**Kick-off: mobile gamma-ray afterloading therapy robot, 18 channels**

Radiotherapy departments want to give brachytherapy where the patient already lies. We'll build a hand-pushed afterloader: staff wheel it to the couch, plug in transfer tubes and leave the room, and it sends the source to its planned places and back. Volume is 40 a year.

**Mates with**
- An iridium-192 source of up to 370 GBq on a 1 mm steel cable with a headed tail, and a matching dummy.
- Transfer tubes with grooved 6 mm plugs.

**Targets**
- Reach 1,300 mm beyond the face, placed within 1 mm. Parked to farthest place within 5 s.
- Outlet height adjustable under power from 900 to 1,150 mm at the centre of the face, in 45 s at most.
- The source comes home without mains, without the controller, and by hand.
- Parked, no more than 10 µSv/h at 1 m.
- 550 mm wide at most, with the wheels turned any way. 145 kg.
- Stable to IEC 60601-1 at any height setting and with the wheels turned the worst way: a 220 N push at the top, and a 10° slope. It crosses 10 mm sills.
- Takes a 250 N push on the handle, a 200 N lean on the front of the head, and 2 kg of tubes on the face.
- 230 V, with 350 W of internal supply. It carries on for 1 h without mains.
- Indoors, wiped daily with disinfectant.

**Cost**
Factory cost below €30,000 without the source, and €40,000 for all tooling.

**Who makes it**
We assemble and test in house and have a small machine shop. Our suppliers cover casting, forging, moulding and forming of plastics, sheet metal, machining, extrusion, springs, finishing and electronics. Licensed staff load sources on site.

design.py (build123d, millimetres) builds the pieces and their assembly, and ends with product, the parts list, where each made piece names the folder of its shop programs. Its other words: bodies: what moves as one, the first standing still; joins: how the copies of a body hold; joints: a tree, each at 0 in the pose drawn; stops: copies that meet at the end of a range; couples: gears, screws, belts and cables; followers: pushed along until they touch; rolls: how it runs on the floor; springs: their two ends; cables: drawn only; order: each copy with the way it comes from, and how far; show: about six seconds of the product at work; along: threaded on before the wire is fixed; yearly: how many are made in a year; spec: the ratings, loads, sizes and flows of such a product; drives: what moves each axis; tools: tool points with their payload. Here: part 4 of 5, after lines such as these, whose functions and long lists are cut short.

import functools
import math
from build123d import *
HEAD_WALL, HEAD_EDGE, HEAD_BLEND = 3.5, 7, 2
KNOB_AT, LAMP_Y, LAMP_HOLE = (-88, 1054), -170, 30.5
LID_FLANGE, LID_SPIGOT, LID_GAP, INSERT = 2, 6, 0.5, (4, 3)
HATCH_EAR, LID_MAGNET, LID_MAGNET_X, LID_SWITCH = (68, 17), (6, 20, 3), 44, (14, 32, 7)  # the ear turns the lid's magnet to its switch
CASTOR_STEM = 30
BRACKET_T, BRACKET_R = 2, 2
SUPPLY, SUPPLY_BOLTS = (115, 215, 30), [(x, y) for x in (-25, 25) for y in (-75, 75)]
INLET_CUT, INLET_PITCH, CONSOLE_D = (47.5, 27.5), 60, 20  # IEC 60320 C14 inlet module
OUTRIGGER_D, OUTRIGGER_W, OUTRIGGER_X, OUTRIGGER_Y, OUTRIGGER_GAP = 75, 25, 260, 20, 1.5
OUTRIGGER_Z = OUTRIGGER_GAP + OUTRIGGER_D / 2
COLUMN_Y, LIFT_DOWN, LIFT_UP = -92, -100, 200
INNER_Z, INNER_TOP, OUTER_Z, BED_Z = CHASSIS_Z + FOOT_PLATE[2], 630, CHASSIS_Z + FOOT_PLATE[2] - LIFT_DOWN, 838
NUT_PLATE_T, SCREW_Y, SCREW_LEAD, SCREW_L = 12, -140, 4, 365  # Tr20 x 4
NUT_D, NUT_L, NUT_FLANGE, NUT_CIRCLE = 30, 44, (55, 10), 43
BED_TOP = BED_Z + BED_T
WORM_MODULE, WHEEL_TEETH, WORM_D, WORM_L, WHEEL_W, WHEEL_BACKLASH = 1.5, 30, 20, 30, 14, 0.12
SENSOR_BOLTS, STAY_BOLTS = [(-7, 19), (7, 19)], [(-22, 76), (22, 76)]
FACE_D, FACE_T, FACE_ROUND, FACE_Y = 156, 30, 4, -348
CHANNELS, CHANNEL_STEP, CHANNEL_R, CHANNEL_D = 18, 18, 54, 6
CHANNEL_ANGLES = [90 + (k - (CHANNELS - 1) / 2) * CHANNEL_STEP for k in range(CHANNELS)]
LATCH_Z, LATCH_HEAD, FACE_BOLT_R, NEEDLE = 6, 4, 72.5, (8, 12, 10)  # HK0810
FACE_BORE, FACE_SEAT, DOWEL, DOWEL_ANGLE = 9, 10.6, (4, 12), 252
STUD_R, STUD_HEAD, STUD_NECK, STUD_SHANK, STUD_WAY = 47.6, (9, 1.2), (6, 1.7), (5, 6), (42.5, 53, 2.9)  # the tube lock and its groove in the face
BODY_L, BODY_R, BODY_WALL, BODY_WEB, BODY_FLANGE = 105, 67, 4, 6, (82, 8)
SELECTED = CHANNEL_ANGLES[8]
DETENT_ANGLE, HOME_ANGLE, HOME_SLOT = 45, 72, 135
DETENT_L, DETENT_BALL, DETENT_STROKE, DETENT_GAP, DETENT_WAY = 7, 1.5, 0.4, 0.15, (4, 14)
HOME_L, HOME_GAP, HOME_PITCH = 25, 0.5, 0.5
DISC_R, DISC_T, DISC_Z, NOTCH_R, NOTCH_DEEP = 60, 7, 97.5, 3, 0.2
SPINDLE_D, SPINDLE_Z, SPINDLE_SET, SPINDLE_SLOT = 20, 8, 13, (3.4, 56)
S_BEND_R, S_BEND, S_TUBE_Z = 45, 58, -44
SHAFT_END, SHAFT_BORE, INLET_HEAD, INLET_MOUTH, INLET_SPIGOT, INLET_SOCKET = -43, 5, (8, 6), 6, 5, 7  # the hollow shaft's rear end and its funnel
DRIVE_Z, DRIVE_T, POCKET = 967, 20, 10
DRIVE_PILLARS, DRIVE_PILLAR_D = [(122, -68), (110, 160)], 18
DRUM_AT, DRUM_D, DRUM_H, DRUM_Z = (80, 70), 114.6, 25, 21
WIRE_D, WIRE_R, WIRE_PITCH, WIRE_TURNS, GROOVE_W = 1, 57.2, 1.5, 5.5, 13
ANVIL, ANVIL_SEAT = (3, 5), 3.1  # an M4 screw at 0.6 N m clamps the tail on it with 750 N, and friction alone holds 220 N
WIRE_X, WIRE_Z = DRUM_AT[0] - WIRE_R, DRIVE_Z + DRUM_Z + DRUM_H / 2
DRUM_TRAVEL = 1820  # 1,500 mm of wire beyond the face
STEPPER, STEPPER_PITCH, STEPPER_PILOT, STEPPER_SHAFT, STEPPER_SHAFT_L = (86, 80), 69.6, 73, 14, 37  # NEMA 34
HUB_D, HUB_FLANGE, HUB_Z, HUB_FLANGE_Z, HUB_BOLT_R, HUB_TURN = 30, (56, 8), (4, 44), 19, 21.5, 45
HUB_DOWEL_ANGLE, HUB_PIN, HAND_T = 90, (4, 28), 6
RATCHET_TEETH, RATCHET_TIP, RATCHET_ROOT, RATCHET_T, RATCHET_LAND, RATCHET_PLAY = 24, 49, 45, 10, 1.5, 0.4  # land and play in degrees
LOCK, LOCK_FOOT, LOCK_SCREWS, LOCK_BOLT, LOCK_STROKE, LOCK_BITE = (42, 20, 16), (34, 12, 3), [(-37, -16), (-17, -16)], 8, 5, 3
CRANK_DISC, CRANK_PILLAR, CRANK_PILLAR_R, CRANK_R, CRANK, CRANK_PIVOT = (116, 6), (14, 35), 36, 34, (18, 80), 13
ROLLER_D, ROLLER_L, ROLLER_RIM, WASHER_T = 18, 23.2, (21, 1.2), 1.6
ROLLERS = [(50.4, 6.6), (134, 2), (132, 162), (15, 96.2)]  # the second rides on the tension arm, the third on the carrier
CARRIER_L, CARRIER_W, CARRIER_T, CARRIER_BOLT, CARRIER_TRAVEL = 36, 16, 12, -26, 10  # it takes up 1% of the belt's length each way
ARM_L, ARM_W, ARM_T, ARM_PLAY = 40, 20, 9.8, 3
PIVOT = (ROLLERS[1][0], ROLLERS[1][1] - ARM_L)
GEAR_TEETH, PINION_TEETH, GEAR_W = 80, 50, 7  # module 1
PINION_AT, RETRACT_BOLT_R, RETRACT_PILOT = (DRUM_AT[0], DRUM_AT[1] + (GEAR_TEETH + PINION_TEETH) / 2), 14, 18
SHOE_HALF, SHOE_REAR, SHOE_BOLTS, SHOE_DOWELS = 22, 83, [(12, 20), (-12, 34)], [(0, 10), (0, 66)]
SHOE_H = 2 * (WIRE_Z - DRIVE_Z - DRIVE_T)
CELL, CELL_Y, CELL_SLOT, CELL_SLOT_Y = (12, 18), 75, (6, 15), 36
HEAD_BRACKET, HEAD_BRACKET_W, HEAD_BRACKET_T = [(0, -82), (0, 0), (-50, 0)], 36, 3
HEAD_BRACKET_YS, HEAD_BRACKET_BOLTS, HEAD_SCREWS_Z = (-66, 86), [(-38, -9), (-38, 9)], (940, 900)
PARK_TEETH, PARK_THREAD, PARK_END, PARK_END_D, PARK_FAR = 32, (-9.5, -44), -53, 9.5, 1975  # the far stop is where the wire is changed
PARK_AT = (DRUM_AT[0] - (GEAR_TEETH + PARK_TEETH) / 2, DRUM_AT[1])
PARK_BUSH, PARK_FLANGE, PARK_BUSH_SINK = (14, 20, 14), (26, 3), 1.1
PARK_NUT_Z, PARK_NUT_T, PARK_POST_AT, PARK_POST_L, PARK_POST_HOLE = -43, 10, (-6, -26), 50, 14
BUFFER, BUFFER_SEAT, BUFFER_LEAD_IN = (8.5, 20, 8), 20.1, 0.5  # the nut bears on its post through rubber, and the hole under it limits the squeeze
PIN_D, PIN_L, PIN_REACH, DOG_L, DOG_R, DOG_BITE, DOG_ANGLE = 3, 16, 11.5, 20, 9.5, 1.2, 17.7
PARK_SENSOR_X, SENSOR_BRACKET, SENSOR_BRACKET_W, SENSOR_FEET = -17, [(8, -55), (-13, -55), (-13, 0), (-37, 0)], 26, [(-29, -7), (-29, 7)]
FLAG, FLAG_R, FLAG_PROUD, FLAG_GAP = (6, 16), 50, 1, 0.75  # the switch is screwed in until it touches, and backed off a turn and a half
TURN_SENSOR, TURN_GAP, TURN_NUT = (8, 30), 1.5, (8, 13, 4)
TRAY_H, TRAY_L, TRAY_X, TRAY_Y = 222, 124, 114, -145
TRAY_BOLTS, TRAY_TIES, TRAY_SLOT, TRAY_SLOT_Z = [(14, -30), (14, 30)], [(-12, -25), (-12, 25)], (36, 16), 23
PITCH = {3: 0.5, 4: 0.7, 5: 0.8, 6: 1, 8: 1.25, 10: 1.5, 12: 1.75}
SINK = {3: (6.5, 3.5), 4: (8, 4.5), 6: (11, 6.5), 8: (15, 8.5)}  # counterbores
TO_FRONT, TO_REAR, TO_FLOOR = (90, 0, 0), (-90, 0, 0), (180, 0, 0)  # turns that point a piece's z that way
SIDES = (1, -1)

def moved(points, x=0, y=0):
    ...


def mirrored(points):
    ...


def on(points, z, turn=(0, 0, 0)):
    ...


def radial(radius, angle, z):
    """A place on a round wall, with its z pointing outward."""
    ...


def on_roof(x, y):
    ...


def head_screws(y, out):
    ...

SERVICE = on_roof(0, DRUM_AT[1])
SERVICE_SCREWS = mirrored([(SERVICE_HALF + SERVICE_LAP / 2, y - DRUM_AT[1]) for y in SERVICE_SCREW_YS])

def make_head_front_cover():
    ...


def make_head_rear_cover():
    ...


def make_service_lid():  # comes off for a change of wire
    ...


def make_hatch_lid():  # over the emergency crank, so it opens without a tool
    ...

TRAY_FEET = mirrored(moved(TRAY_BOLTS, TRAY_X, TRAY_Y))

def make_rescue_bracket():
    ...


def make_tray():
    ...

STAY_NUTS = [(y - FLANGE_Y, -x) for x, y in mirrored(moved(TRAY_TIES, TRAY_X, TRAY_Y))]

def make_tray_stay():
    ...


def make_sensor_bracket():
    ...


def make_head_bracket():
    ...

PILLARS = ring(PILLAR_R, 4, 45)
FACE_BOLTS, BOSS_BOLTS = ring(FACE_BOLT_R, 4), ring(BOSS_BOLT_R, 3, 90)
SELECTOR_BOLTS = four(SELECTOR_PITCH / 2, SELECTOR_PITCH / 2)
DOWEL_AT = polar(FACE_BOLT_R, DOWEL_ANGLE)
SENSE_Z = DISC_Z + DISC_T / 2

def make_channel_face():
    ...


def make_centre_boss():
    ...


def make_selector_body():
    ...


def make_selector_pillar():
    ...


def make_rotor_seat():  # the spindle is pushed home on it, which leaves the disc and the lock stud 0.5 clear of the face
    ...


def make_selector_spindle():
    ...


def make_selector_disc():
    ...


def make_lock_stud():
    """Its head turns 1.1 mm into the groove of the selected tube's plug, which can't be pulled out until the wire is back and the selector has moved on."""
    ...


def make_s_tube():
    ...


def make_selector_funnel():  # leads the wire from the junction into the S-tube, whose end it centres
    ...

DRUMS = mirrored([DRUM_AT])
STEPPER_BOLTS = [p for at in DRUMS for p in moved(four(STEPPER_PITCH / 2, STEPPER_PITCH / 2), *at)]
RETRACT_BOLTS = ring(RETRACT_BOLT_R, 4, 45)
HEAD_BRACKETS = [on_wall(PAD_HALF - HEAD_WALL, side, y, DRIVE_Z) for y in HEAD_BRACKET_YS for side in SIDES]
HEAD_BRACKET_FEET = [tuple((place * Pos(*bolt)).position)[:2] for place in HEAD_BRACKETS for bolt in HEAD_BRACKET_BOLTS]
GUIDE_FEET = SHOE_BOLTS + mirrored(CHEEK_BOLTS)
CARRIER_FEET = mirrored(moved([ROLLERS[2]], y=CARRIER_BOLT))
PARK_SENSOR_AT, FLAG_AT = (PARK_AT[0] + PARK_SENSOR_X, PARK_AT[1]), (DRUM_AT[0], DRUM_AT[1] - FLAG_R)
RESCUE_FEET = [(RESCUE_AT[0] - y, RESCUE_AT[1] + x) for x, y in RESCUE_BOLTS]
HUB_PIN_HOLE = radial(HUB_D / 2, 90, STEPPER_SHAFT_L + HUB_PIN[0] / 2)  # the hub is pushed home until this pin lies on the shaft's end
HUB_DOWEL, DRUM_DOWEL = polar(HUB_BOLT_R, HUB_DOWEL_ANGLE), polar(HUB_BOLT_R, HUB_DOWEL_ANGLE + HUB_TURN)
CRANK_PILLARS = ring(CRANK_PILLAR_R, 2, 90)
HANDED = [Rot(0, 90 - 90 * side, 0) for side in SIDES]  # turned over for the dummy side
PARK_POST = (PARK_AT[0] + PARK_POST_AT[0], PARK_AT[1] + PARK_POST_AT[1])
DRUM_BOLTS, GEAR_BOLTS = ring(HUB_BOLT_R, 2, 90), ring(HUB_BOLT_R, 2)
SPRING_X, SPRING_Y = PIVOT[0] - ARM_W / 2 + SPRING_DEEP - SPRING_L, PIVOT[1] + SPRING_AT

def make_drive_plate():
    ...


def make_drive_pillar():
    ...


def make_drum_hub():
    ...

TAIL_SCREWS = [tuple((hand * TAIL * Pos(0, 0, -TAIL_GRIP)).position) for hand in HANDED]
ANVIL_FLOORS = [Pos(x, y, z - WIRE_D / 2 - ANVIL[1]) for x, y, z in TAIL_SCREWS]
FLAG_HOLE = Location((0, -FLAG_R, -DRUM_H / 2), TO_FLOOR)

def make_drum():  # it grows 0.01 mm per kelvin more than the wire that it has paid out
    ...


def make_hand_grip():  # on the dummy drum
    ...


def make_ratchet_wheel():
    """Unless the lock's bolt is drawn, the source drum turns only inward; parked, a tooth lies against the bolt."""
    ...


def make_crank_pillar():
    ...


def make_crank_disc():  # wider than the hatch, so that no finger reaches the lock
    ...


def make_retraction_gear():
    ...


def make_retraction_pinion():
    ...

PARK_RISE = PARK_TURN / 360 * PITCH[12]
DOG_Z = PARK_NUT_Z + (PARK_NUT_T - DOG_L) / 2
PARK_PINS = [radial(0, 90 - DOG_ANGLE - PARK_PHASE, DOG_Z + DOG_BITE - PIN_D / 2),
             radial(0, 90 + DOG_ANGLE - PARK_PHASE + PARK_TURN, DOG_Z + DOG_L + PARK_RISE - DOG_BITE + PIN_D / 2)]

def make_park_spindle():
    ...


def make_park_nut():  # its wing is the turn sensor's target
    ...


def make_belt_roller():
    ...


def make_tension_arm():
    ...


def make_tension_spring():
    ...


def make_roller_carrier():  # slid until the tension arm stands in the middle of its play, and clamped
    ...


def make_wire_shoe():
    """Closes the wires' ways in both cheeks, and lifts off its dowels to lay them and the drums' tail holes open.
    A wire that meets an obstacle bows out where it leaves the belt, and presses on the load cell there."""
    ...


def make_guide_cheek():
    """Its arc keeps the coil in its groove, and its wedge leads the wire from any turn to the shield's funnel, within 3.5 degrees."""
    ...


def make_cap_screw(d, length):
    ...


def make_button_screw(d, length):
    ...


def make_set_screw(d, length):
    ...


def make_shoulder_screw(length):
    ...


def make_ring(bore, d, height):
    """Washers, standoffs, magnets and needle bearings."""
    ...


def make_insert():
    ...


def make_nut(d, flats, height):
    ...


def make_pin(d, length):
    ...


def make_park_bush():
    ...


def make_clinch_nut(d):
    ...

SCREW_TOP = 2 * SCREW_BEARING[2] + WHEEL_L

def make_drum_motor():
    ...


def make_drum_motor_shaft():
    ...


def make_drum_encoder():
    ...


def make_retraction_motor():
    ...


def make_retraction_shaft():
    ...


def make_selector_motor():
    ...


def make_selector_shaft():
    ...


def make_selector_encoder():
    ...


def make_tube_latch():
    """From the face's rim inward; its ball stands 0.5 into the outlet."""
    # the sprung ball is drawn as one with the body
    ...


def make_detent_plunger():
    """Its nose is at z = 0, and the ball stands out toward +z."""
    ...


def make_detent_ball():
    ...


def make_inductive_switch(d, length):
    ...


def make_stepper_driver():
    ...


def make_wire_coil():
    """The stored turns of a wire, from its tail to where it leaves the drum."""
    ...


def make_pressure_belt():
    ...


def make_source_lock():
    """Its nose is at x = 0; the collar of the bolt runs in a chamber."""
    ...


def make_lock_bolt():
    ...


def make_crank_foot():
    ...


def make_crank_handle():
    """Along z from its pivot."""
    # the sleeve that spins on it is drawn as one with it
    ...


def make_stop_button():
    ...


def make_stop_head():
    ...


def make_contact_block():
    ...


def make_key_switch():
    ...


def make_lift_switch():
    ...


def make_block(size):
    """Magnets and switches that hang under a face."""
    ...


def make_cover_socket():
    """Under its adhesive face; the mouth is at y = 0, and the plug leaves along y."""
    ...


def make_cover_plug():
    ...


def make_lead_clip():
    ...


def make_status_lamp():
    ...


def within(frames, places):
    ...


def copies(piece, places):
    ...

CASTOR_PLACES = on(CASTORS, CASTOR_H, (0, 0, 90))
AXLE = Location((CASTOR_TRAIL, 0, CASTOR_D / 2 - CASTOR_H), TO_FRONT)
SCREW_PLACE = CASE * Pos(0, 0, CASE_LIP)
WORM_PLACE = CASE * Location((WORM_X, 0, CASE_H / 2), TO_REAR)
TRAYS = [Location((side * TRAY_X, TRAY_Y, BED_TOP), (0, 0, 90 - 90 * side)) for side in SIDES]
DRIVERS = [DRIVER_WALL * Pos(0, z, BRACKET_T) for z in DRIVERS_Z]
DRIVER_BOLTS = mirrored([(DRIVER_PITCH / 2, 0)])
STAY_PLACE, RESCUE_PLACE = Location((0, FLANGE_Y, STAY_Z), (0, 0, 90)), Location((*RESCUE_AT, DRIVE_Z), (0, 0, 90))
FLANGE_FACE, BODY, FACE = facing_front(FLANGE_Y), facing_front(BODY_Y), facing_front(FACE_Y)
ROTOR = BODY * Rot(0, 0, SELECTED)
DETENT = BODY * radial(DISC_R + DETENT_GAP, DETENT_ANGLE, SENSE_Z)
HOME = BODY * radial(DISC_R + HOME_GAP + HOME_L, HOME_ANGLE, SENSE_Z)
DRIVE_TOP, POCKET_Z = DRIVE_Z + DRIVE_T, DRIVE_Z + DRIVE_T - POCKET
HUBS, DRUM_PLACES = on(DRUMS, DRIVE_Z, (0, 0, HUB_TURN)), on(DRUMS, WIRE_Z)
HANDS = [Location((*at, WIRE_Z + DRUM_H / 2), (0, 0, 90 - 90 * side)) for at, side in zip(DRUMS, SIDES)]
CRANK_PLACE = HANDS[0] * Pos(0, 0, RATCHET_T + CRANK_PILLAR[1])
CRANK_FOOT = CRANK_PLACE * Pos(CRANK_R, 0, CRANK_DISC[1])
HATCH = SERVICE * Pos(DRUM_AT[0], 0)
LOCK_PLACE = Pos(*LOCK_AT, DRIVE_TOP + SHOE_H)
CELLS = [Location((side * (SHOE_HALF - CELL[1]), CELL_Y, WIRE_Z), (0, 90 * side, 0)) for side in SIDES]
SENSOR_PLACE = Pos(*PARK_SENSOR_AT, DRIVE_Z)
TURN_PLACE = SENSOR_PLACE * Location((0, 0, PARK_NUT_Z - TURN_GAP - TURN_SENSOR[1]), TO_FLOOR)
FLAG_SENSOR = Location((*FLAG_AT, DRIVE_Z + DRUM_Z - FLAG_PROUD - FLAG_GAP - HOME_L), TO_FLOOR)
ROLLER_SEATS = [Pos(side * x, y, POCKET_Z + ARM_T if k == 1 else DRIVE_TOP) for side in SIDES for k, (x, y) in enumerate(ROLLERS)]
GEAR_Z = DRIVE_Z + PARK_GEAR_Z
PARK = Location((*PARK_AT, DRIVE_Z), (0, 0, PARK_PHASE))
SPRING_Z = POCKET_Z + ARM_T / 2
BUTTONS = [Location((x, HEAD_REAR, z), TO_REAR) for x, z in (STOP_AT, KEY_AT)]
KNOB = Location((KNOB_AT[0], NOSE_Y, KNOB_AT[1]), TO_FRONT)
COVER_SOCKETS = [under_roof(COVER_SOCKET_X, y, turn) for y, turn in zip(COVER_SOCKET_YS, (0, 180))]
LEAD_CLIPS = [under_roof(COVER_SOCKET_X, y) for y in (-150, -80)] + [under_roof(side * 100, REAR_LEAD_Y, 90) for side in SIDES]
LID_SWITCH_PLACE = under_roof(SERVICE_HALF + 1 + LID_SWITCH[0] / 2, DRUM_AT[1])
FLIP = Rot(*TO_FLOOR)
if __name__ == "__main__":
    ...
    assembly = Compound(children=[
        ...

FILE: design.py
        *copies(make_selector_pillar(), within([FLANGE_FACE], on(PILLARS, 0))),  # Selector pillar
        BODY * make_selector_body(),  # Selector body-1
        *copies(make_cap_screw(6, 70), within([BODY], on(PILLARS, BODY_WEB))),  # Selector body screw
        BODY * make_selector_motor(),  # Selector motor-1
        ROTOR * make_selector_shaft(),  # Selector motor shaft-1
        ROTOR * Pos(0, 0, SHAFT_END) * make_selector_funnel(),  # Selector funnel-1
        BODY * Pos(0, 0, SHAFT_END) * make_selector_encoder(),  # Selector encoder-1
        *copies(make_cap_screw(3, 10), within([BODY], on(SELECTOR_BOLTS, BODY_WEB))),  # Selector motor screw
        BODY * make_rotor_seat(),  # Rotor seat-1
        ROTOR * make_selector_spindle(),  # Selector spindle-1
        ROTOR * radial(9.5, 180, SPINDLE_SET) * make_set_screw(4, 6),  # Spindle set screw-1
        ROTOR * Pos(0, 0, S_TUBE_Z) * make_s_tube(),  # S tube-1
        ROTOR * Pos(0, 0, DISC_Z) * make_selector_disc(),  # Selector disc-1
        ROTOR * Pos(STUD_R, 0, DISC_Z + DISC_T) * make_lock_stud(),  # Lock stud-1
        DETENT * FLIP * make_detent_plunger(),  # Detent plunger-1

        DETENT * Pos(0, 0, DETENT_STROKE - DETENT_GAP - NOTCH_DEEP) * FLIP * make_detent_ball(),  # Detent ball-1
        HOME * make_inductive_switch(5, HOME_L),  # Home sensor-1
        BODY * radial(BODY_FLANGE[0], HOME_ANGLE, SENSE_Z) * make_nut(5, 8, 2.5),  # Home sensor nut-1
        FACE * make_channel_face(),  # Channel face-1
        FACE * Pos(*DOWEL_AT, -DOWEL[1] / 2) * make_pin(*DOWEL),  # Face dowel-1
        FACE * Pos(0, 0, FACE_T) * make_centre_boss(),  # Centre boss-1
        *copies(make_cap_screw(4, 20), within([FACE], on(BOSS_BOLTS, 16, TO_FLOOR))),  # Boss screw
        *copies(make_cap_screw(4, 16), within([FACE], on(FACE_BOLTS, -BODY_FLANGE[1], TO_FLOOR))),  # Face screw
        *copies(make_tube_latch(), [FACE * radial(FACE_D / 2, a, LATCH_Z) for a in CHANNEL_ANGLES]),  # Tube latch
        *copies(make_ring(NEEDLE[0] + 0.03, *NEEDLE[1:]), within(ROLLER_SEATS, [Pos(0, 0, WASHER_T + z) for z in (0.6, 12.6)]) + [FACE * Pos(0, 0, FACE_SEAT - NEEDLE[2])]),  # Needle bearing

        *copies(make_drive_pillar(), on(mirrored(DRIVE_PILLARS), BED_TOP)),  # Drive pillar
        Pos(0, 0, DRIVE_Z) * make_drive_plate(),  # Drive plate-1
        *copies(make_cap_screw(6, 20), on(mirrored(DRIVE_PILLARS), BED_Z + SINK[6][1], TO_FLOOR)),  # Pillar screw
        *copies(make_cap_screw(6, 25), on(mirrored(DRIVE_PILLARS), DRIVE_TOP - SINK[6][1])),  # Drive plate screw
        *copies(make_drum_motor(), on(DRUMS, DRIVE_Z)),  # Drum motor
        *copies(make_drum_motor_shaft(), HUBS),  # Drum motor shaft
        *copies(make_drum_encoder(), on(DRUMS, DRIVE_Z - STEPPER[1])),  # Drum encoder
        *copies(make_cap_screw(6, 20), on(STEPPER_BOLTS, DRIVE_Z - 9, TO_FLOOR)),  # Drum motor screw
        *copies(make_drum_hub(), HUBS),  # Drum hub
        *copies(make_set_screw(5, 20), within(HUBS, [radial(STEPPER_SHAFT / 2 + 20, 180, HUB_FLANGE_Z + HUB_FLANGE[1] / 2)])),  # Hub set screw
        *copies(make_pin(*DOWEL), within(HUBS, [Pos(*HUB_DOWEL, HUB_FLANGE_Z + HUB_FLANGE[1] - DOWEL[1] / 2)])),  # Hub dowel
        *copies(make_pin(*HUB_PIN), within(HUBS, [HUB_PIN_HOLE * Pos(0, 0, -(HUB_D + HUB_PIN[1]) / 2)])),  # Hub pin
        *copies(make_drum(), DRUM_PLACES),  # Drum
        DRUM_PLACES[0] * FLAG_HOLE * Pos(0, 0, FLAG_PROUD - FLAG[1]) * make_pin(*FLAG),  # Park flag-1
        *copies(make_pin(*ANVIL), [place * floor for place, floor in zip(DRUM_PLACES, ANVIL_FLOORS)]),  # Tail anvil
        DRUM_PLACES[0] * make_wire_coil(),  # Source wire-1
        DRUM_PLACES[1] * HANDED[1] * make_wire_coil(),  # Dummy wire-1
        *copies(make_set_screw(4, 6), [place * Pos(x, y, z + WIRE_D / 2 + 6) for place, (x, y, z) in zip(DRUM_PLACES, TAIL_SCREWS)]),  # Tail screw
        HANDS[1] * make_hand_grip(),  # Hand grip-1
        *copies(make_cap_screw(4, 30), within(HANDS[1:], on(DRUM_BOLTS, HAND_T))),  # Drum screw
        HANDS[0] * make_ratchet_wheel(),  # Ratchet wheel-1
        *copies(make_cap_screw(4, 35), within(HANDS[:1], on(DRUM_BOLTS, RATCHET_T))),  # Ratchet screw
        *copies(make_crank_pillar(), within(HANDS[:1], on(CRANK_PILLARS, RATCHET_T))),  # Crank pillar
        CRANK_PLACE * make_crank_disc(),  # Crank disc-1
        *copies(make_cap_screw(6, 50), within([CRANK_PLACE], on(CRANK_PILLARS, CRANK_DISC[1]))),  # Crank disc screw
        CRANK_FOOT * make_crank_foot(),  # Crank foot-1
        CRANK_FOOT * Location((0, 0, CRANK_PIVOT), (0, -90, 0)) * make_crank_handle(),  # Crank handle-1
        CRANK_PLACE * Pos(CRANK_R, 0) * FLIP * make_cap_screw(5, 12),  # Crank screw-1
        Pos(*DRUM_AT, GEAR_Z) * make_retraction_gear(),  # Retraction gear-1
        *copies(make_cap_screw(4, 12), on(moved(GEAR_BOLTS, *DRUM_AT), GEAR_Z, TO_FLOOR)),  # Gear screw
        Pos(*PINION_AT, GEAR_Z) * make_retraction_pinion(),  # Retraction pinion-1
        Pos(*PINION_AT, DRIVE_Z) * make_retraction_motor(),  # Retraction motor-1
        Pos(*PINION_AT, DRIVE_Z) * make_retraction_shaft(),  # Retraction motor shaft-1
        *copies(make_cap_screw(3, 12), on(moved(RETRACT_BOLTS, *PINION_AT), POCKET_Z - SINK[3][1])),  # Retraction motor screw
        Pos(*PARK_AT, POCKET_Z - PARK_BUSH_SINK) * make_park_bush(),  # Park bush-1
        PARK * make_park_spindle(),  # Park spindle-1
        *copies(make_pin(PIN_D, PIN_L), [PARK * pin * Pos(0, 0, PIN_REACH - PIN_L) for pin in PARK_PINS]),  # Park pin
        Pos(*PARK_AT, DRIVE_Z + PARK_NUT_Z) * make_park_nut(),  # Park nut-1
        Pos(*PARK_AT, DRIVE_Z + DOG_Z) * Pos(0, DOG_R) * make_pin(PIN_D, DOG_L),  # Park dog-1
        Pos(*PARK_POST, DRIVE_Z + PARK_NUT_Z + PARK_NUT_T - BUFFER[2]) * make_ring(*BUFFER),  # Park buffer-1
        Pos(*PARK_POST, DRIVE_Z) * FLIP * make_shoulder_screw(PARK_POST_L),  # Park post-1
        SENSOR_PLACE * make_sensor_bracket(),  # Sensor bracket-1
        *copies(make_cap_screw(4, 10), within([SENSOR_PLACE], on(SENSOR_FEET, -BRACKET_T, TO_FLOOR))),  # Sensor bracket screw
        TURN_PLACE * make_inductive_switch(*TURN_SENSOR),  # Park turn sensor-1
        *copies(make_nut(*TURN_NUT), [SENSOR_PLACE * Pos(0, 0, SENSOR_BRACKET[0][1] + z) for z in (0, -BRACKET_T - TURN_NUT[2])]),  # Turn sensor nut
        FLAG_SENSOR * make_inductive_switch(5, HOME_L),  # Park sensor-1
        Location((*FLAG_AT, DRIVE_Z), TO_FLOOR) * make_nut(5, 8, 2.5),  # Park sensor nut-1
        RESCUE_PLACE * make_rescue_bracket(),  # Rescue bracket-1
        *copies(make_cap_screw(4, 10), on(RESCUE_FEET, DRIVE_Z - BRACKET_T, TO_FLOOR)),  # Rescue bracket screw
        *copies(make_tension_arm(), [place * hand for place, hand in zip(on(mirrored([PIVOT]), SPRING_Z), HANDED)]),  # Tension arm
        *copies(make_shoulder_screw(POCKET), on(mirrored([PIVOT]), POCKET_Z)),  # Arm pivot
        *copies(make_tension_spring(), [Location((side * SPRING_X, SPRING_Y, SPRING_Z), (0, 90 * side, 0)) for side in SIDES]),  # Tension spring
        *copies(make_roller_carrier(), on(mirrored([ROLLERS[2]]), DRIVE_TOP - CARRIER_T)),  # Roller carrier
        *copies(make_ring(5.3, 10, 1), on(CARRIER_FEET, DRIVE_TOP)),  # Carrier washer
        *copies(make_cap_screw(5, 20), on(CARRIER_FEET, DRIVE_TOP + 1)),  # Carrier screw
        *copies(make_ring(8.4, 16, WASHER_T), ROLLER_SEATS),  # Roller washer
        *copies(make_belt_roller(), within(ROLLER_SEATS, [Pos(0, 0, WASHER_T)])),  # Belt roller
        *copies(make_shoulder_screw(25), ROLLER_SEATS),  # Roller stud
        *copies(make_pressure_belt(), within([Pos(0, 0, DRIVE_TOP + WASHER_T + ROLLER_L / 2 - 0.1)], HANDED)),  # Pressure belt
        *copies(make_guide_cheek(), within([Pos(0, 0, WIRE_Z)], HANDED)),  # Guide cheek
        *copies(make_pin(*DOWEL), on(SHOE_DOWELS, DRIVE_TOP - DOWEL[1] / 2)),  # Shoe dowel
        Pos(0, 0, DRIVE_TOP) * make_wire_shoe(),  # Wire shoe-1
        *copies(make_cap_screw(4, 35), on(GUIDE_FEET, DRIVE_TOP + SHOE_H)),  # Shoe screw
        *copies(make_ring(0, *CELL), CELLS),  # Thrust sensor
        LOCK_PLACE * make_source_lock(),  # Source lock-1
        LOCK_PLACE * Pos(0, 0, LOCK[2] / 2) * make_lock_bolt(),  # Lock bolt-1
        *copies(make_cap_screw(4, 10), within([LOCK_PLACE], on(LOCK_SCREWS, LOCK_FOOT[2]))),  # Lock screw

        *copies(make_tray(), TRAYS),  # Tray
        *copies(make_clinch_nut(4), within(TRAYS, on(TRAY_BOLTS, BRACKET_T)) + within(DRIVERS, on(DRIVER_BOLTS, -BRACKET_T, TO_FLOOR))),  # Tray nut
        *copies(make_cap_screw(4, 16), on(TRAY_FEET, BED_Z + SINK[4][1], TO_FLOOR)),  # Tray screw
        STAY_PLACE * make_tray_stay(),  # Tray stay-1
        *copies(make_clinch_nut(4), within([STAY_PLACE], on(STAY_NUTS, 0, TO_FLOOR))),  # Stay nut
        *copies(make_button_screw(4, 8), within([FLANGE_FACE], on(STAY_BOLTS, BRACKET_T)) + within(TRAYS, on(TRAY_TIES, TRAY_H + BRACKET_T))),  # Stay screw
        *copies(make_stepper_driver(), DRIVERS),  # Stepper driver
        *copies(make_cap_screw(4, 10), within(DRIVERS, on(DRIVER_BOLTS, 3))),  # Driver screw
        *copies(make_head_bracket(), HEAD_BRACKETS),  # Head bracket
        *copies(make_clinch_nut(4), [p * FLIP for y in HEAD_BRACKET_YS for p in head_screws(y, -HEAD_BRACKET_T)]),  # Head bracket nut
        *copies(make_cap_screw(4, 10), on(HEAD_BRACKET_FEET, DRIVE_Z - HEAD_BRACKET_T, TO_FLOOR)),  # Head bracket screw, thread lock
        make_head_front_cover(),  # Head front cover-1
        make_head_rear_cover(),  # Head rear cover-1
        *copies(make_button_screw(4, 10), [p for y in HEAD_BRACKET_YS for p in head_screws(y, HEAD_WALL)]),  # Head cover screw
        *copies(make_insert(), within([SERVICE], on(SERVICE_SCREWS, 0))),  # Lid insert
        SERVICE * make_service_lid(),  # Service lid-1
        *copies(make_button_screw(3, 5), within([SERVICE], on(SERVICE_SCREWS, LID_FLANGE))),  # Lid screw
        HATCH * make_hatch_lid(),  # Hatch lid-1
        HATCH * Pos(LID_MAGNET_X, 0, LID_MAGNET[2] - LID_SPIGOT) * make_block(LID_MAGNET),  # Lid magnet-1
        LID_SWITCH_PLACE * make_block(LID_SWITCH),  # Lid switch-1
        *copies(make_cover_socket(), COVER_SOCKETS),  # Cover socket
        *copies(make_cover_plug(), COVER_SOCKETS),  # Cover plug
        *copies(make_lead_clip(), LEAD_CLIPS),  # Lead clip
        KNOB * make_lift_switch(),  # Lift switch-1
        KNOB * Pos(0, 0, -HEAD_WALL - 3) * make_nut(12, 15, 3),  # Lift switch nut-1
        on_roof(0, LAMP_Y) * make_status_lamp(),  # Status lamp-1
        on_roof(0, LAMP_Y) * Pos(0, 0, -HEAD_WALL - 5) * make_nut(30, 36, 5),  # Status lamp nut-1
        BUTTONS[0] * make_stop_button(),  # Emergency stop button-1
        BUTTONS[0] * make_stop_head(),  # Emergency stop head-1
        BUTTONS[0] * make_contact_block(),  # Emergency stop contacts-1
        BUTTONS[1] * make_key_switch(),  # Key switch-1
        BUTTONS[1] * make_contact_block(),  # Key switch contacts-1
        *copies(make_nut(22, 27, 6), within(BUTTONS, [Pos(0, 0, -HEAD_WALL - 6)])),  # Button nut
    ])


# ---------------------------------------------------------------- the product

def named(piece, last=1, first=1):
    return [f"{piece}-{k}" for k in range(first, last + 1)]


def one(*pieces, k=1):
    return [f"{piece}-{k}" for piece in pieces]


def made(material, finish, *names, **more):
    return {name: {"folder": name.lower().replace(" ", "_"), "material": material, "finish": finish, **more} for name in names}


def standard(size, *names):
    return {name: {"bought": size} for name in names}


def part(bought, material, finish, grams, *threads):
    return {"bought": bought, "material": material, "finish": finish, "grams": grams, **({"threads": list(threads)} if threads else {})}


def thread(male, d, z0, z1, pitch=None, at=(0, 0)):
    return {"male": male, "d": d, "pitch": pitch or PITCH[d], "from": [*at, z0], "to": [*at, z1]}


def put(names, way=(0, 0, 1), travel=40, **more):
    return {"put": names, "from": list(way), "travel": travel, **more}


def group(name, first, *steps):
    return {"group": name, "steps": [{"put": first}, *steps]}


def spot(place, *local):
    return list((place * Pos(*local)).position) if local else list(place.position)


def pointing(place):
    return list(place.z_axis.direction)


def each(piece, places, travel, first=1):
    """One step for each copy, coming in along its own z."""
    return [put([f"{piece}-{k}"], pointing(place), travel) for k, place in enumerate(places, first)]


def hinge(name, on_body, at, axis, **more):
    return {"name": name, "type": "hinge", "on": on_body, "moves": name, "at": list(at), "axis": list(axis), **more}


ABOVE, BELOW, FRONT, REAR, RIGHT, LEFT = (0, 0, 1), (0, 0, -1), (0, -1, 0), (0, 1, 0), (1, 0, 0), (-1, 0, 0)
WHITE, DARK, STEEL, ALU = "#e2e7f2 paint", "#3b3d3f paint", "stainless steel", "aluminium"
CASTOR_NAMES = [("Front castor", 1), ("Front castor", 2), ("Rear castor", 1), ("Rear castor", 2)]
WIRES = ("source", "dummy")
ARM_SWING = round(math.degrees(math.asin(ARM_PLAY / ARM_L)), 1)
SELECTOR_RANGE = [CHANNEL_ANGLES[0] - CHANNEL_STEP - SELECTED, CHANNEL_ANGLES[-1] - SELECTED]  # it rests at a blank place, where the face shuts the wire's way and all tubes are free

FRONT_CASTOR, REAR_CASTOR = (f"apparatus castor 75 x 32, polyurethane, 100 high, stem M12 x 30, {brake}100 kg" for brake in ("", "total lock, "))
OUTRIGGER_UNIT = "polyurethane wheel 75 x 25, 92 Shore A, aluminium centre on a sealed ball bearing 6201, 150 kg"
LIFT_UNIT = "brushed DC motor 60 x 95, 24 V 150 W, 3400 rpm, 0.4 N m, with Hall encoder, suppression and 0.5 N m spring brake"
DRUM_UNIT = "closed-loop NEMA stepper motor 34, 86 x 80, keyed shaft 14, 4.5 N m, with 1000-line index encoder"
SELECTOR_UNIT = "hollow-shaft NEMA stepper motor 17, 42 x 34, shaft 8 x 5, 0.26 N m, with 1000-line encoder"
RETRACT_UNIT = "planetary gear motor 36 mm, 24 V, 110 rpm, 1.5 N m, with suppression and electromagnetic clutch"
INLET_UNIT = "IEC C14 mains inlet 250 V 6 A with switch, two fuses and filter, and its locking cord plug"
CONSOLE_UNIT = "circular connector M20, 12 poles, keyed socket and plug"
COVER_UNIT = "wire-to-wire connector, 10 poles, 3 mm pitch, 5 A, keyed and latched, socket on an adhesive base"
STOP_UNIT = "mushroom emergency stop switch for a 22 mm hole, latching, 2 NC, 24 V 3 A"
KEY_UNIT = "key-operated switch for a 22 mm hole, off-run-service, 2 NO, 24 V 3 A"
DETENT_UNIT = "ball plunger M3 x 7, slot, steel, 1.5 to 3 N"
SCREW_UNIT = "rolled trapezoidal lead screw Tr20 x 4, thread 365 long, end machined for 7202, with flanged bronze nut"
SCREW_BEARING_UNIT = "sealed angular contact ball bearing 7202, 15 x 35 x 11"
LOCK_UNIT = "solenoid bolt lock 24 V 4 W, 42 x 20 x 16, bevelled 8 mm bolt, stroke 5, shot by its spring"
CRANK_UNIT = "fold-away revolving handle 18 x 80, M5, with detents at both ends"

PIECES = {
    **made("PC-ABS V0", WHITE, "Base front cover", "Base rear cover", "Head front cover", "Head rear cover", "Service lid", "Hatch lid"),
    **made("mild steel S235", "#23241f paint", "Chassis", "Counterweight", "Outrigger lug", "Side plate", "Handle socket", "Cable saddle"),
    **made("steel DC01", "zinc steel", "Base bracket", "Head bracket", "Bridge half", "Connector panel", "Sensor bracket"),
    **made("ABS", "black plastic", "Battery frame"),
    **made("foam", "black foam", "Battery pad"),
    **made("stainless steel 304", STEEL, "Handle tube", "Handle plug", "Shield tube", "Tube connector", "Junction", "S tube"),
    **made("stainless steel 304", "#77725f stainless steel", "Channel face", "Centre boss"),
    **made("stainless steel 303", STEEL, "Belt roller", "Selector disc", "Selector funnel", "Lock stud"),
    **made("stainless steel 303", STEEL, "Park spindle", threads=[thread(True, 12, *PARK_THREAD)]),
    **made("brass C360", "brass", "Park nut", threads=[thread(False, 12, 0, PARK_NUT_T)]),
    **made("aluminium 6061-T6", DARK, "Cross bar"),
    **made("aluminium 6061-T6", "#74777d paint", "Handle grip"),
    **made("aluminium 6063-T6", DARK, "Outer tube"),
    **made("aluminium 6063-T6", ALU, "Inner tube"),
    **made("aluminium 6061-T6", ALU, "Foot plate", "Nut plate", "Bed plate", "Gear case", "Bearing cap", "Selector body", "Selector pillar", "Drive plate",
           "Drive pillar", "Drum hub", "Hand grip", "Tension arm", "Roller carrier", "Crank pillar"),
    **made("aluminium 5052-H32", ALU, "End stop rail", "Tray", "Tray stay", "Rescue bracket"),
    **made("aluminium 5052-H32", DARK, "Cable duct"),
    **made("acetal (POM)", "white plastic", "Slide pad", "Cable clamp", "Rotor seat"),
    **made("aluminium 6061-T6", "grey anodised aluminium", "Drum", "Wire shoe"),
    **made("aluminium 6061-T6", "black anodised aluminium", "Crank disc"),
    **made("alloy steel 42CrMo4", "blackened steel", "Ratchet wheel"),
    **made("steel C45", "steel", "Worm", "Selector spindle"),
    **made("phosphor bronze", "bronze", "Worm wheel"),
    **made("brass C360", "brass", "Retraction gear", "Retraction pinion", "Guide cheek"),
    **made("spring steel", "steel", "Tension spring"),
    **made("steel DC01", "#d9b420 paint", "Shield half"),
    **made("mild steel S235", "#d9b420 paint", "Shield flange", "Shield cover", "Shield leg", "Fill lid"),
    **made("FR4", "green", "Power board", "End stop board", "Control board", "Rescue board"),

    **standard("ISO4762 M3x6", "Board screw"),
    **standard("ISO4762 M3x10", "Inlet screw", "Light barrier screw", "Selector motor screw"),
    **standard("ISO4762 M3x12", "Retraction motor screw"),
    **standard("ISO4762 M4x10", "Bed screw, thread lock", "Lift controller screw", "Driver screw", "Head bracket screw, thread lock", "Sensor bracket screw", "Rescue bracket screw", "Lock screw"),
    **standard("ISO4762 M4x12", "Gear screw"),
    **standard("ISO4762 M4x16", "Face screw", "Tray screw"),
    **standard("ISO4762 M4x20", "Boss screw"),
    **standard("ISO4762 M4x30", "Drum screw"),
    **standard("ISO4762 M4x35", "Ratchet screw", "Shoe screw"),
    **standard("ISO4762 M5x12", "Crank screw"),
    **standard("ISO4762 M5x16", "Lift motor screw"),
    **standard("ISO4762 M5x20", "Carrier screw"),
    **standard("ISO4762 M6x12", "Panel screw"),
    **standard("ISO4762 M6x16", "Shield screw"),
    **standard("ISO4762 M6x20", "Bridge screw", "Nut screw", "Gear case screw", "Pillar screw", "Drum motor screw"),
    **standard("ISO4762 M6x25", "Drive plate screw"),
    **standard("ISO4762 M6x50", "Crank disc screw"),
    **standard("ISO4762 M6x70", "Selector body screw"),
    **standard("ISO4762 M8x10", "Grease port screw"),
    **standard("ISO4762 M8x20", "Side plate screw", "Foot screw", "Stop screw, thread lock", "Handle screw"),
    **standard("ISO4762 M8x25", "Outer tube screw", "Counterweight screw"),
    **standard("ISO4762 M8x30", "Inner tube screw"),
    **standard("ISO4017 M12x35", "Outrigger bolt, thread lock"),
    **standard("ISO7380 M3x5", "Lid screw"),
    **standard("ISO7380 M4x6", "Supply screw"),
    **standard("ISO7380 M4x8", "Fill lid screw, thread lock", "Stay screw"),
    **standard("ISO7380 M4x10", "Head cover screw"),
    **standard("ISO7380 M4x40", "Cable clamp screw"),
    **standard("ISO7380 M5x10", "Base cover screw"),
    **standard("ISO4026 M4x4", "Worm set screw"),
    **standard("ISO4026 M4x6", "Spindle set screw", "Tail screw"),
    **standard("ISO4026 M5x20", "Hub set screw"),
    **standard("ISO4026 M6x6", "Cross bar screw"),
    **standard("ISO7040 M12", "Castor nut"),
    **standard("ISO4035 M5x0.5", "Home sensor nut", "Park sensor nut"),
    **standard("ISO4035 M8x1", "Turn sensor nut"),
    **standard("ISO4035 M12", "Bearing nut, thread lock"),
    **standard("ISO2338 4x12", "Face dowel", "Hub dowel", "Shoe dowel"),
    **standard("ISO2338 4x28", "Hub pin"),
    **standard("ISO2338 6x30", "Socket pin"),
    **standard("INSERT M3x3", "Lid insert"),
    **standard("ISO7089 M5", "Carrier washer"),
    **standard("ISO7089 M8", "Side plate washer"),
    **standard("NYLON M8", "Roller washer"),
    **standard("CLINCH M3", "Inlet nut"),
    **standard("CLINCH M4", "Tray nut", "Stay nut", "Head bracket nut"),
    **standard("CLINCH M5", "Base bracket nut"),
    **standard("STANDOFF M3x8", "Board standoff"),
    **standard("MAGNET 6x3", "End stop magnet"),
    **standard("FOOT 12x6", "Board rest"),
    **standard("BEARING 608", "Worm bearing outer ring", "Worm bearing inner ring"),  # 2RS: its seals close the case's front

    **{f"{end} castor head": part(unit, "zinc steel", "zinc steel", 73, thread(True, 12, 0, CASTOR_STEM)) for end, unit in (("Front", FRONT_CASTOR), ("Rear", REAR_CASTOR))},
    "Front castor fork": part(FRONT_CASTOR, "zinc steel", "zinc steel", 130),
    "Rear castor fork": part(REAR_CASTOR, "zinc steel", "zinc steel", 166),
    "Front castor wheel": part(FRONT_CASTOR, "polyurethane", "#2b2b28 rubber", 125),
    "Rear castor wheel": part(REAR_CASTOR, "polyurethane", "#2b2b28 rubber", 125),
    "Outrigger wheel": part(OUTRIGGER_UNIT, "polyurethane", "#2b2b28 rubber", 195),
    "Outrigger inner ring": part(OUTRIGGER_UNIT, "bearing steel 100Cr6", "steel", 12),
    "Outrigger spacer": part("steel spacer sleeve 12.2 x 18 x 10, zinc-plated", "zinc steel", "zinc steel", 11),
    "Battery": part("sealed lead battery 12 V 18 Ah, 181 x 77 x 167", "ABS", "black plastic", 5300),
    "Power supply": part("enclosed power supply 24 V 350 W, 215 x 115 x 30, medical grade, 27.6 V 11.5 A and a 1.5 A output for charging lead batteries", ALU, ALU, 760, *[thread(False, 4, 0, 6, at=p) for p in SUPPLY_BOLTS]),
    "Mains inlet": part(INLET_UNIT, "PA6", "black plastic", 60),
    "Mains plug": part(INLET_UNIT, "PVC", "black plastic", 30),
    "Console socket": part(CONSOLE_UNIT, "brass", "nickel", 30, thread(True, CONSOLE_D, 0, -18, 1)),
    "Console plug": part(CONSOLE_UNIT, "brass", "nickel", 40),
    "Console socket nut": part("panel nut M20 x 1", "brass", "nickel", 6, thread(False, CONSOLE_D, 0, 4, 1)),
    "Earth tag": part("ring terminal M6 for 2.5 mm2", "copper", "tin", 1.2),
    "Earth washer": part("toothed lock washer M6, DIN 6797 A", "spring steel", "zinc steel", 0.3),
    "Lead screw": part(SCREW_UNIT, "steel C45", "steel", 830,
                       thread(True, 20, 0, -SCREW_L, SCREW_LEAD), thread(True, 12, SCREW_TOP - 0.5, SCREW_TOP + 9), thread(False, 8, -SCREW_L, 18 - SCREW_L)),

    "Lead screw nut": part(SCREW_UNIT, "phosphor bronze", "bronze", 290, thread(False, 20, NUT_FLANGE[1] - NUT_L, NUT_FLANGE[1], SCREW_LEAD)),
    "Wheel key": part("parallel key 5 x 5 x 20, DIN 6885 A", "steel C45", "steel", 4),
    "Stop washer": part("hardened washer M8, 23 x 4, DIN 6340", "steel C45", "blackened steel", 11),
    "Bearing shim": part("shim ring 40 x 50 x 1, steel, DIN 988", "steel DC01", "steel", 5.5),
    "Screw bearing outer ring": part(SCREW_BEARING_UNIT, "bearing steel 100Cr6", "steel", 32),
    "Screw bearing inner ring": part(SCREW_BEARING_UNIT, "bearing steel 100Cr6", "steel", 14),
    "Lift motor": part(LIFT_UNIT, "steel", "black paint", 1150),
    "Lift motor shaft": part(LIFT_UNIT, "steel", "steel", 35),
    "Radiation detector": part("Geiger-Mueller radiation detector module, 5 V, pulse output", ALU, "blue paint", 70),
    "Lead fill": part("lead, cast in the shield's case", "lead", "grey", 42400),  # bought as ingots and poured by the maker
    "Pad shim": part("shim ring 10 x 16 x 1, steel, DIN 988", "steel DC01", "steel", 1),
    "Lift controller": part("DC motor controller 24 V 15 A, 80 x 43 x 25, with ramps, current limit, limit inputs and brake output", "ABS", "grey plastic", 90),
    "Park sensor": part("inductive switch M5 x 0.5, 25 long, 1.5 mm range, 10 to 30 V, PNP", "stainless steel 303", STEEL, 5, thread(True, 5, 0, -HOME_L, HOME_PITCH)),
    "Park turn sensor": part("inductive switch M8 x 1, 30 long, 3 mm range on all metals, 10 to 30 V, PNP", "stainless steel 303", STEEL, 10, thread(True, 8, 0, -TURN_SENSOR[1], 1)),
    "Park flag": part("hardened dowel pin 6 m6 x 16, steel, ISO 8734", "hardened steel", "steel", 3.5),
    "Tail anvil": part("cylindrical bearing roller 3 x 5, DIN 5402", "bearing steel 100Cr6", "steel", 0.3),
    "Lid switch": part("magnetic guard switch 32 x 14 x 7, reed, 1 NO, 24 V 0.5 A, self-adhesive", "PA6", "black plastic", 5),
    "Lid magnet": part("neodymium bar magnet 20 x 6 x 3, magnetised along its length", "neodymium", "nickel", 2.7),
    "Cover socket": part(COVER_UNIT, "PA6", "black plastic", 3),
    "Cover plug": part(COVER_UNIT, "PA6", "black plastic", 2),
    "Lead clip": part("self-adhesive cable clip 12 x 12, nylon", "PA6", "white plastic", 0.8),
    "Thrust sensor": part("button load cell 12 x 18, 20 N, with amplifier, 5 V", "stainless steel 303", STEEL, 10),
    "Source lock": part(LOCK_UNIT, "steel", "zinc steel", 70),
    "Lock bolt": part(LOCK_UNIT, "hardened steel", "steel", 9),
    "Crank foot": part(CRANK_UNIT, "steel", "blackened steel", 14, thread(False, 5, 0, 8)),
    "Crank handle": part(CRANK_UNIT, "PA6", "black plastic", 45),
    "Light barrier": part("fork light barrier, 5 mm gap, 5 V", "PC", "black plastic", 6),
    "Selector motor": part(SELECTOR_UNIT, "laminated steel", "black paint", 220, *[thread(False, 3, 0, -5, at=p) for p in SELECTOR_BOLTS]),
    "Selector motor shaft": part(SELECTOR_UNIT, "stainless steel 303", "steel", 18),
    "Selector encoder": part(SELECTOR_UNIT, "PC", "black plastic", 12),
    "Detent plunger": part(DETENT_UNIT, "mild steel", "blackened steel", 0.29, thread(True, 3, -DETENT_L, 0)),
    "Detent ball": part(DETENT_UNIT, "hardened steel", "steel", 0.014),
    "Home sensor": part("inductive home switch M5 x 0.5, 25 long, 1.5 mm range, 5 V", "stainless steel 303", STEEL, 5, thread(True, 5, 0, -HOME_L, HOME_PITCH)),
    "Tube latch": part("ball plunger M5 x 21 with head and presence switch, 15 to 25 N", "stainless steel 303", STEEL, 3, thread(True, 5, 0, -20)),
    "Needle bearing": part("drawn cup needle bearing HK0810, 8 x 12 x 10", "bearing steel 100Cr6", "steel", 3),
    "Drum motor": part(DRUM_UNIT, "laminated steel", "black paint", 2250),
    "Drum motor shaft": part(DRUM_UNIT, "stainless steel 303", "steel", 125),
    "Drum encoder": part(DRUM_UNIT, "PC", "black plastic", 60),
    "Source wire": part("iridium-192 source on its 1 mm stainless cable with a headed tail pin, 2,150 long", "stainless steel 304", STEEL, 10),
    "Dummy wire": part("check cable with dummy capsule and headed tail pin, 1 mm stainless, 2,150 long", "stainless steel 304", STEEL, 10),
    "Retraction motor": part(RETRACT_UNIT, "steel", "steel", 480, *[thread(False, 3, 0, -7, at=p) for p in RETRACT_BOLTS]),
    "Retraction motor shaft": part(RETRACT_UNIT, "steel", "steel", 15),
    "Arm pivot": part("shoulder screw 8 x 10, M6, ISO 7379, 12.9", "alloy steel 12.9", "blackened steel", 11, thread(True, 6, 0, -11)),
    "Roller stud": part("shoulder screw 8 x 25, M6, ISO 7379, 12.9", "alloy steel 12.9", "blackened steel", 17, thread(True, 6, 0, -11)),
    "Park post": part("shoulder screw 8 x 50, M6, ISO 7379, 12.9", "alloy steel 12.9", "blackened steel", 27, thread(True, 6, 0, -11)),
    "Park bush": part("flanged sintered bush 14 x 20 x 14, flange 26 x 3", "sintered bronze", "bronze", 19),
    "Park pin": part("hardened dowel pin 3 m6 x 16, steel, ISO 8734", "hardened steel", "steel", 0.9),
    "Park dog": part("hardened dowel pin 3 m6 x 20, steel, ISO 8734", "hardened steel", "steel", 1.1),
    "Park buffer": part("rubber spacer 8.5 x 20 x 8, NBR, 60 Shore A", "rubber NBR", "black rubber", 2.5),
    "Pressure belt": part("endless flat belt 20 x 2, corded polyurethane", "rubber", "green rubber", 40),
    "Stepper driver": part("closed-loop stepper driver 24 to 48 V, 8 A, 118 x 75 x 34", ALU, "black paint", 280),
    "Lift switch": part("rotary switch M12, up-off-down, spring return, with pointer knob", "PA6", "black plastic", 15, thread(True, 12, 0, -12, 0.75)),
    "Lift switch nut": part("panel nut M12 x 0.75", "brass", "nickel", 2, thread(False, 12, 0, 3, 0.75)),
    "Status lamp": part("flat LED dome lamp 60 mm, M30, red and green, 24 V 1 W", "PC", "#27303f plastic", 35, thread(True, 30, 0, -18, 1.5)),
    "Status lamp nut": part("panel nut M30 x 1.5", "PA6", "black plastic", 3, thread(False, 30, 0, 5, 1.5)),
    "Emergency stop button": part(STOP_UNIT, "PA6", "yellow plastic", 16, thread(True, 22, 0, -22, 1.5)),
    "Emergency stop head": part(STOP_UNIT, "PA6", "red plastic", 14),
    "Emergency stop contacts": part(STOP_UNIT, "PA6", "grey plastic", 38, thread(False, 22, -10, -22, 1.5)),
    "Key switch": part(KEY_UNIT, "zinc", "chrome", 46, thread(True, 22, 0, -22, 1.5)),
    "Key switch contacts": part(KEY_UNIT, "PA6", "grey plastic", 34, thread(False, 22, -10, -22, 1.5)),
    "Button nut": part("panel nut M22 x 1.5", "PA6", "grey plastic", 4, thread(False, 22, 0, 6, 1.5)),
}

BODIES = {
    "base": ["Chassis-1"],
    **{f"castor {n}": one(f"{end} fork", k=k) for n, (end, k) in enumerate(CASTOR_NAMES, 1)},
    **{f"wheel {n}": one(f"{end} wheel", k=k) for n, (end, k) in enumerate(CASTOR_NAMES, 1)},
    **{f"outrigger wheel {k}": one("Outrigger wheel", k=k) for k in (1, 2)},
    "head": [
        *one("Outer tube", "Bed plate", "Gear case", "Bearing cap", "Worm bearing outer ring", "Lift motor", "End stop rail", "End stop board", "Control board",
             "Radiation detector", "Shield flange", "Shield cover", "Junction", "Lead fill", "Fill lid", "Light barrier", "Selector body", "Selector motor",
             "Selector encoder", "Detent plunger", "Home sensor", "Home sensor nut", "Channel face", "Face dowel", "Centre boss", "Drive plate", "Retraction motor",
             "Wire shoe", "Source lock", "Park bush", "Park post", "Sensor bracket", "Park turn sensor", "Park sensor", "Park sensor nut", "Lift controller",
             "Bearing shim", "Grease port screw", "Cable duct", "Rotor seat", "Tray stay", "Rescue bracket", "Rescue board", "Lid switch",
             "Head front cover", "Head rear cover", "Service lid", "Lift switch", "Lift switch nut", "Status lamp", "Status lamp nut", "Emergency stop button",
             "Emergency stop head", "Emergency stop contacts", "Key switch", "Key switch contacts"),
        *[name for count, pieces in {
            2: ("Screw bearing outer ring", "Shield half", "Shield leg", "Shield tube", "Tube connector", "Light barrier screw", "Drum motor", "Drum encoder", "Arm pivot",
                "Tension spring", "Pressure belt", "Roller carrier", "Carrier washer", "Carrier screw", "Guide cheek", "Shoe dowel", "Thrust sensor", "Lock screw",
                "Sensor bracket screw", "Turn sensor nut", "Rescue bracket screw", "Lift controller screw", "Tray", "Stepper driver", "Board rest", "Button nut",
                "Cable clamp", "Cover socket", "Cover plug"),
            3: ("Boss screw", "Fill lid screw, thread lock"),
            4: ("Outer tube screw", "Bed screw, thread lock", "Gear case screw", "Lift motor screw", "Lid insert", "Lid screw", "Shield screw", "Selector pillar", "Selector body screw", "Selector motor screw",
                "Face screw", "Drive pillar", "Pillar screw", "Drive plate screw", "Retraction motor screw", "Tray screw", "Driver screw", "Head bracket",
                "Cable clamp screw", "Stay nut", "Lead clip"),
            6: ("Shoe screw", "Stay screw"),
            8: ("Drum motor screw", "Tray nut", "Head bracket nut", "Head bracket screw, thread lock", "Head cover screw"),
            CHANNELS: ("Tube latch",)}.items() for piece in pieces for name in named(piece, count)],
        *named("Slide pad", 16, 9), *named("Pad shim", 16, 9), *named("Board standoff", 16, 5), *named("Board screw", 16, 5), "Needle bearing-17",
        *[name for k in (1, 3, 4, 5, 7, 8) for name in one("Roller stud", "Roller washer", k=k)]],
    "lead screw": [*one("Lead screw", "Wheel key", "Worm wheel", "Bearing nut, thread lock", "Stop washer", "Stop screw, thread lock"), *named("Screw bearing inner ring", 2)],
    "worm": one("Worm", "Worm set screw", "Worm bearing inner ring", "Lift motor shaft"),
    "selector": one("Selector spindle", "Selector motor shaft", "Spindle set screw", "S tube", "Selector disc", "Selector funnel", "Lock stud"),
    "detent": ["Detent ball-1"],
    "source drum": [*one("Drum", "Drum hub", "Drum motor shaft", "Hub set screw", "Hub dowel", "Hub pin", "Source wire", "Tail screw", "Tail anvil", "Park flag",
                         "Ratchet wheel", "Crank disc", "Crank foot", "Crank screw", "Retraction gear"),
                    *[name for piece in ("Ratchet screw", "Crank pillar", "Crank disc screw", "Gear screw") for name in named(piece, 2)]],
    "dummy drum": [*one("Drum", "Drum hub", "Drum motor shaft", "Hub set screw", "Hub dowel", "Hub pin", "Tail screw", "Tail anvil", k=2), *one("Dummy wire", "Hand grip"), *named("Drum screw", 2)],
    "source lock": ["Lock bolt-1"],
    "crank handle": ["Crank handle-1"],
    "hatch lid": one("Hatch lid", "Lid magnet"),
    "retraction pinion": one("Retraction pinion", "Retraction motor shaft"),
    "park spindle": ["Park spindle-1", *named("Park pin", 2)],
    "park nut": one("Park nut", "Park dog", "Park buffer"),
    **{f"{wire} tensioner": [f"Tension arm-{n + 1}", *one("Roller stud", "Roller washer", k=4 * n + 2)] for n, wire in enumerate(WIRES)},
    **{f"roller {k}": [f"Belt roller-{k}", *named("Needle bearing", 2 * k, 2 * k - 1)] for k in range(1, 9)},
}

JOINS = [
    *[[other, name, "weld"] for other in one("Chassis", "Cable saddle") for name in named("Handle socket", 2)],  # MAG fillets
    *[["Chassis-1", name, "weld"] for name in named("Outrigger lug", 2)],  # MAG, 8 mm fillets on both faces
    *[[f"Socket pin-{k}", f"Handle socket-{k}", "press"] for k in (1, 2)],
    *[[f"Handle tube-{k}", f"Handle plug-{k}", "weld"] for k in (1, 2)],  # TIG, ground flush
    *[[name, "Handle grip-1", "glue"] for name in named("Handle tube", 2)],  # structural acrylic
    *[[f"Battery pad-{k}", f"Bridge half-{k}", "glue"] for k in (1, 2)],
    ["End stop magnet-1", "Nut plate-1", "glue"], *[[name, "Tray-2", "glue"] for name in named("Board rest", 2)],
    *[[f"{piece} nut-{k}", f"{piece}-{(k + 1) // 2}", "press"] for piece in ("Base bracket", "Head bracket") for k in range(1, 9)],
    *[[f"Tray nut-{k}", "Tray-2" if k in (3, 4) else "Tray-1", "press"] for k in range(1, 9)],
    *[[name, "Connector panel-1", "press"] for name in named("Inlet nut", 2)], *[[name, "Tray stay-1", "press"] for name in named("Stay nut", 4)],
    *[[f"Board standoff-{k + 1}", ("Bridge half-1", "End stop rail-1", "Tray-2", "Rescue bracket-1")[k // 4], "press"] for k in range(16)],
    *[[f"Slide pad-{k + 1}", ("Inner tube-1", "Outer tube-1")[k // 8], "press"] for k in range(16)],
    ["Screw bearing outer ring-1", "Gear case-1", "press"], ["Screw bearing outer ring-2", "Bearing cap-1", "press"], ["Worm bearing outer ring-1", "Gear case-1", "press"],
    *[[name, "Lead screw-1", "press"] for name in named("Screw bearing inner ring", 2)], ["Worm bearing inner ring-1", "Worm-1", "press"],  # j5, drawn at the nominal size
    ["Shield half-1", "Shield half-2", "weld"], ["Shield half-1", "Shield flange-1", "weld"], ["Shield half-2", "Shield cover-1", "weld"],  # TIG
    ["Shield leg-1", "Shield flange-1", "weld"], ["Shield leg-2", "Shield cover-1", "weld"], ["Junction-1", "Shield flange-1", "weld"],
    *[[name, "Shield cover-1", "weld"] for name in named("Tube connector", 2)],
    *[[f"Shield tube-{k}", other, "solder"] for k in (1, 2) for other in ("Junction-1", f"Tube connector-{k}")],  # silver-brazed with a torch
    ["Selector disc-1", "Selector spindle-1", "press"], ["S tube-1", "Selector disc-1", "glue"], ["Needle bearing-17", "Channel face-1", "press"],
    ["Selector funnel-1", "Selector motor shaft-1", "glue"], ["Face dowel-1", "Channel face-1", "press"], ["Lock stud-1", "Selector disc-1", "press"],
    ["Rotor seat-1", "Selector body-1", "press"], ["Park flag-1", "Drum-1", "press"], *[[f"Tail anvil-{k}", f"Drum-{k}", "glue"] for k in (1, 2)],
    ["Park bush-1", "Drive plate-1", "press"], ["Park dog-1", "Park nut-1", "press"], *[[name, "Park spindle-1", "press"] for name in named("Park pin", 2)],
    ["Park buffer-1", "Park nut-1", "glue"],  # cyanoacrylate
    *[[f"Needle bearing-{k}", f"Belt roller-{(k + 1) // 2}", "press"] for k in range(1, 17)],
    *[[f"Hub {pin}-{k}", f"Drum hub-{k}", "press"] for pin in ("dowel", "pin") for k in (1, 2)], *[[name, "Drive plate-1", "press"] for name in named("Shoe dowel", 2)],
    *[[name, "Wire shoe-1", "glue"] for name in named("Thrust sensor", 2)],  # flush with the shoe's sides
    ["Retraction pinion-1", "Retraction motor shaft-1", "glue"],  # retaining compound; the key takes the torque
    ["Source wire-1", "Drum-1", "linked"], ["Dummy wire-1", "Drum-2", "linked"],
    *[[name, "Head rear cover-1", "press"] for name in named("Lid insert", 4)],  # set hot
    ["Lid magnet-1", "Hatch lid-1", "glue"], ["Lid switch-1", "Head rear cover-1", "glue"],
    *[[name, f"Head {end} cover-1", "glue"] for k, end in enumerate(("front", "rear"), 1) for name in [f"Cover socket-{k}", *named("Lead clip", 2 * k, 2 * k - 1)]],
]

JOINTS = [
    *[hinge(f"castor {n}", "base", spot(place), ABOVE) for n, place in enumerate(CASTOR_PLACES, 1)],
    *[hinge(f"wheel {n}", f"castor {n}", spot(place * AXLE), RIGHT) for n, place in enumerate(CASTOR_PLACES, 1)],
    *[hinge(f"outrigger wheel {k}", "base", (side * OUTRIGGER_X, OUTRIGGER_Y, OUTRIGGER_Z), RIGHT) for k, side in enumerate(SIDES, 1)],
    {"name": "lift", "type": "slide", "on": "base", "moves": "head", "at": [0, COLUMN_Y, INNER_TOP], "axis": [0, 0, 1], "range": [LIFT_DOWN, LIFT_UP]},
    hinge("lead screw", "head", spot(SCREW_PLACE), ABOVE),
    hinge("worm", "head", spot(WORM_PLACE), REAR),
    hinge("selector", "head", spot(BODY), FRONT, range=SELECTOR_RANGE),
    {"name": "detent", "type": "slide", "on": "head", "moves": "detent", "at": spot(DETENT), "axis": pointing(DETENT), "range": [0, DETENT_GAP + NOTCH_DEEP]},
    {"name": "source lock", "type": "slide", "on": "head", "moves": "source lock", "at": spot(LOCK_PLACE, 0, 0, LOCK[2] / 2), "axis": list(LEFT), "range": [0, LOCK_STROKE]},
    hinge("source drum", "head", spot(DRUM_PLACES[0]), ABOVE, range=[0, DRUM_TRAVEL], after={"source lock": LOCK_STROKE}),
    hinge("dummy drum", "head", spot(DRUM_PLACES[1]), BELOW, range=[0, DRUM_TRAVEL]),
    {"name": "hatch lid", "type": "slide", "on": "head", "moves": "hatch lid", "at": spot(HATCH), "axis": pointing(HATCH), "range": [0, 120], "loose": True},
    hinge("crank handle", "source drum", spot(CRANK_FOOT, 0, 0, CRANK_PIVOT), REAR, range=[0, 90], holds_by=one("Crank foot", "Crank handle")),
    hinge("retraction pinion", "head", (*PINION_AT, GEAR_Z), ABOVE),
    hinge("park spindle", "head", spot(PARK), ABOVE),
    {"name": "park nut", "type": "slide", "on": "head", "moves": "park nut", "at": [*PARK_AT, DRIVE_Z + PARK_NUT_Z], "axis": [0, 0, 1], "range": [0, PARK_RISE]},
    *[hinge(f"{wire} tensioner", "head", (side * PIVOT[0], PIVOT[1], SPRING_Z), (0, 0, side), range=[0, ARM_SWING]) for wire, side in zip(WIRES, SIDES)],
    *[hinge(f"roller {k + 1}", f"{WIRES[k // 4]} tensioner" if k % 4 == 1 else "head", spot(place), (0, 0, SIDES[k // 4])) for k, place in enumerate(ROLLER_SEATS)],
]

COUPLES = [
    {"follows": "lead screw", "drive": "lift", "ratio": 360 / SCREW_LEAD, "between": ["Lead screw-1", "Lead screw nut-1"], "unit": True},
    {"follows": "worm", "drive": "lead screw", "ratio": -WHEEL_TEETH, "between": ["Worm-1", "Worm wheel-1"]},
    {"follows": "retraction pinion", "drive": "source drum", "ratio": -GEAR_TEETH / PINION_TEETH, "between": ["Retraction pinion-1", "Retraction gear-1"]},
    {"follows": "park spindle", "drive": "source drum", "ratio": -GEAR_TEETH / PARK_TEETH, "between": ["Park spindle-1", "Retraction gear-1"]},
    {"follows": "park nut", "drive": "park spindle", "ratio": -PITCH[12] / 360, "between": ["Park nut-1", "Park spindle-1"]},
    *[{"follows": f"roller {k + 1}", "drive": f"{WIRES[k // 4]} drum", "between": [f"Belt roller-{k + 1}", f"Drum-{k // 4 + 1}"], "belt": f"Pressure belt-{k // 4 + 1}", "crossed": True} for k in range(8)],
]
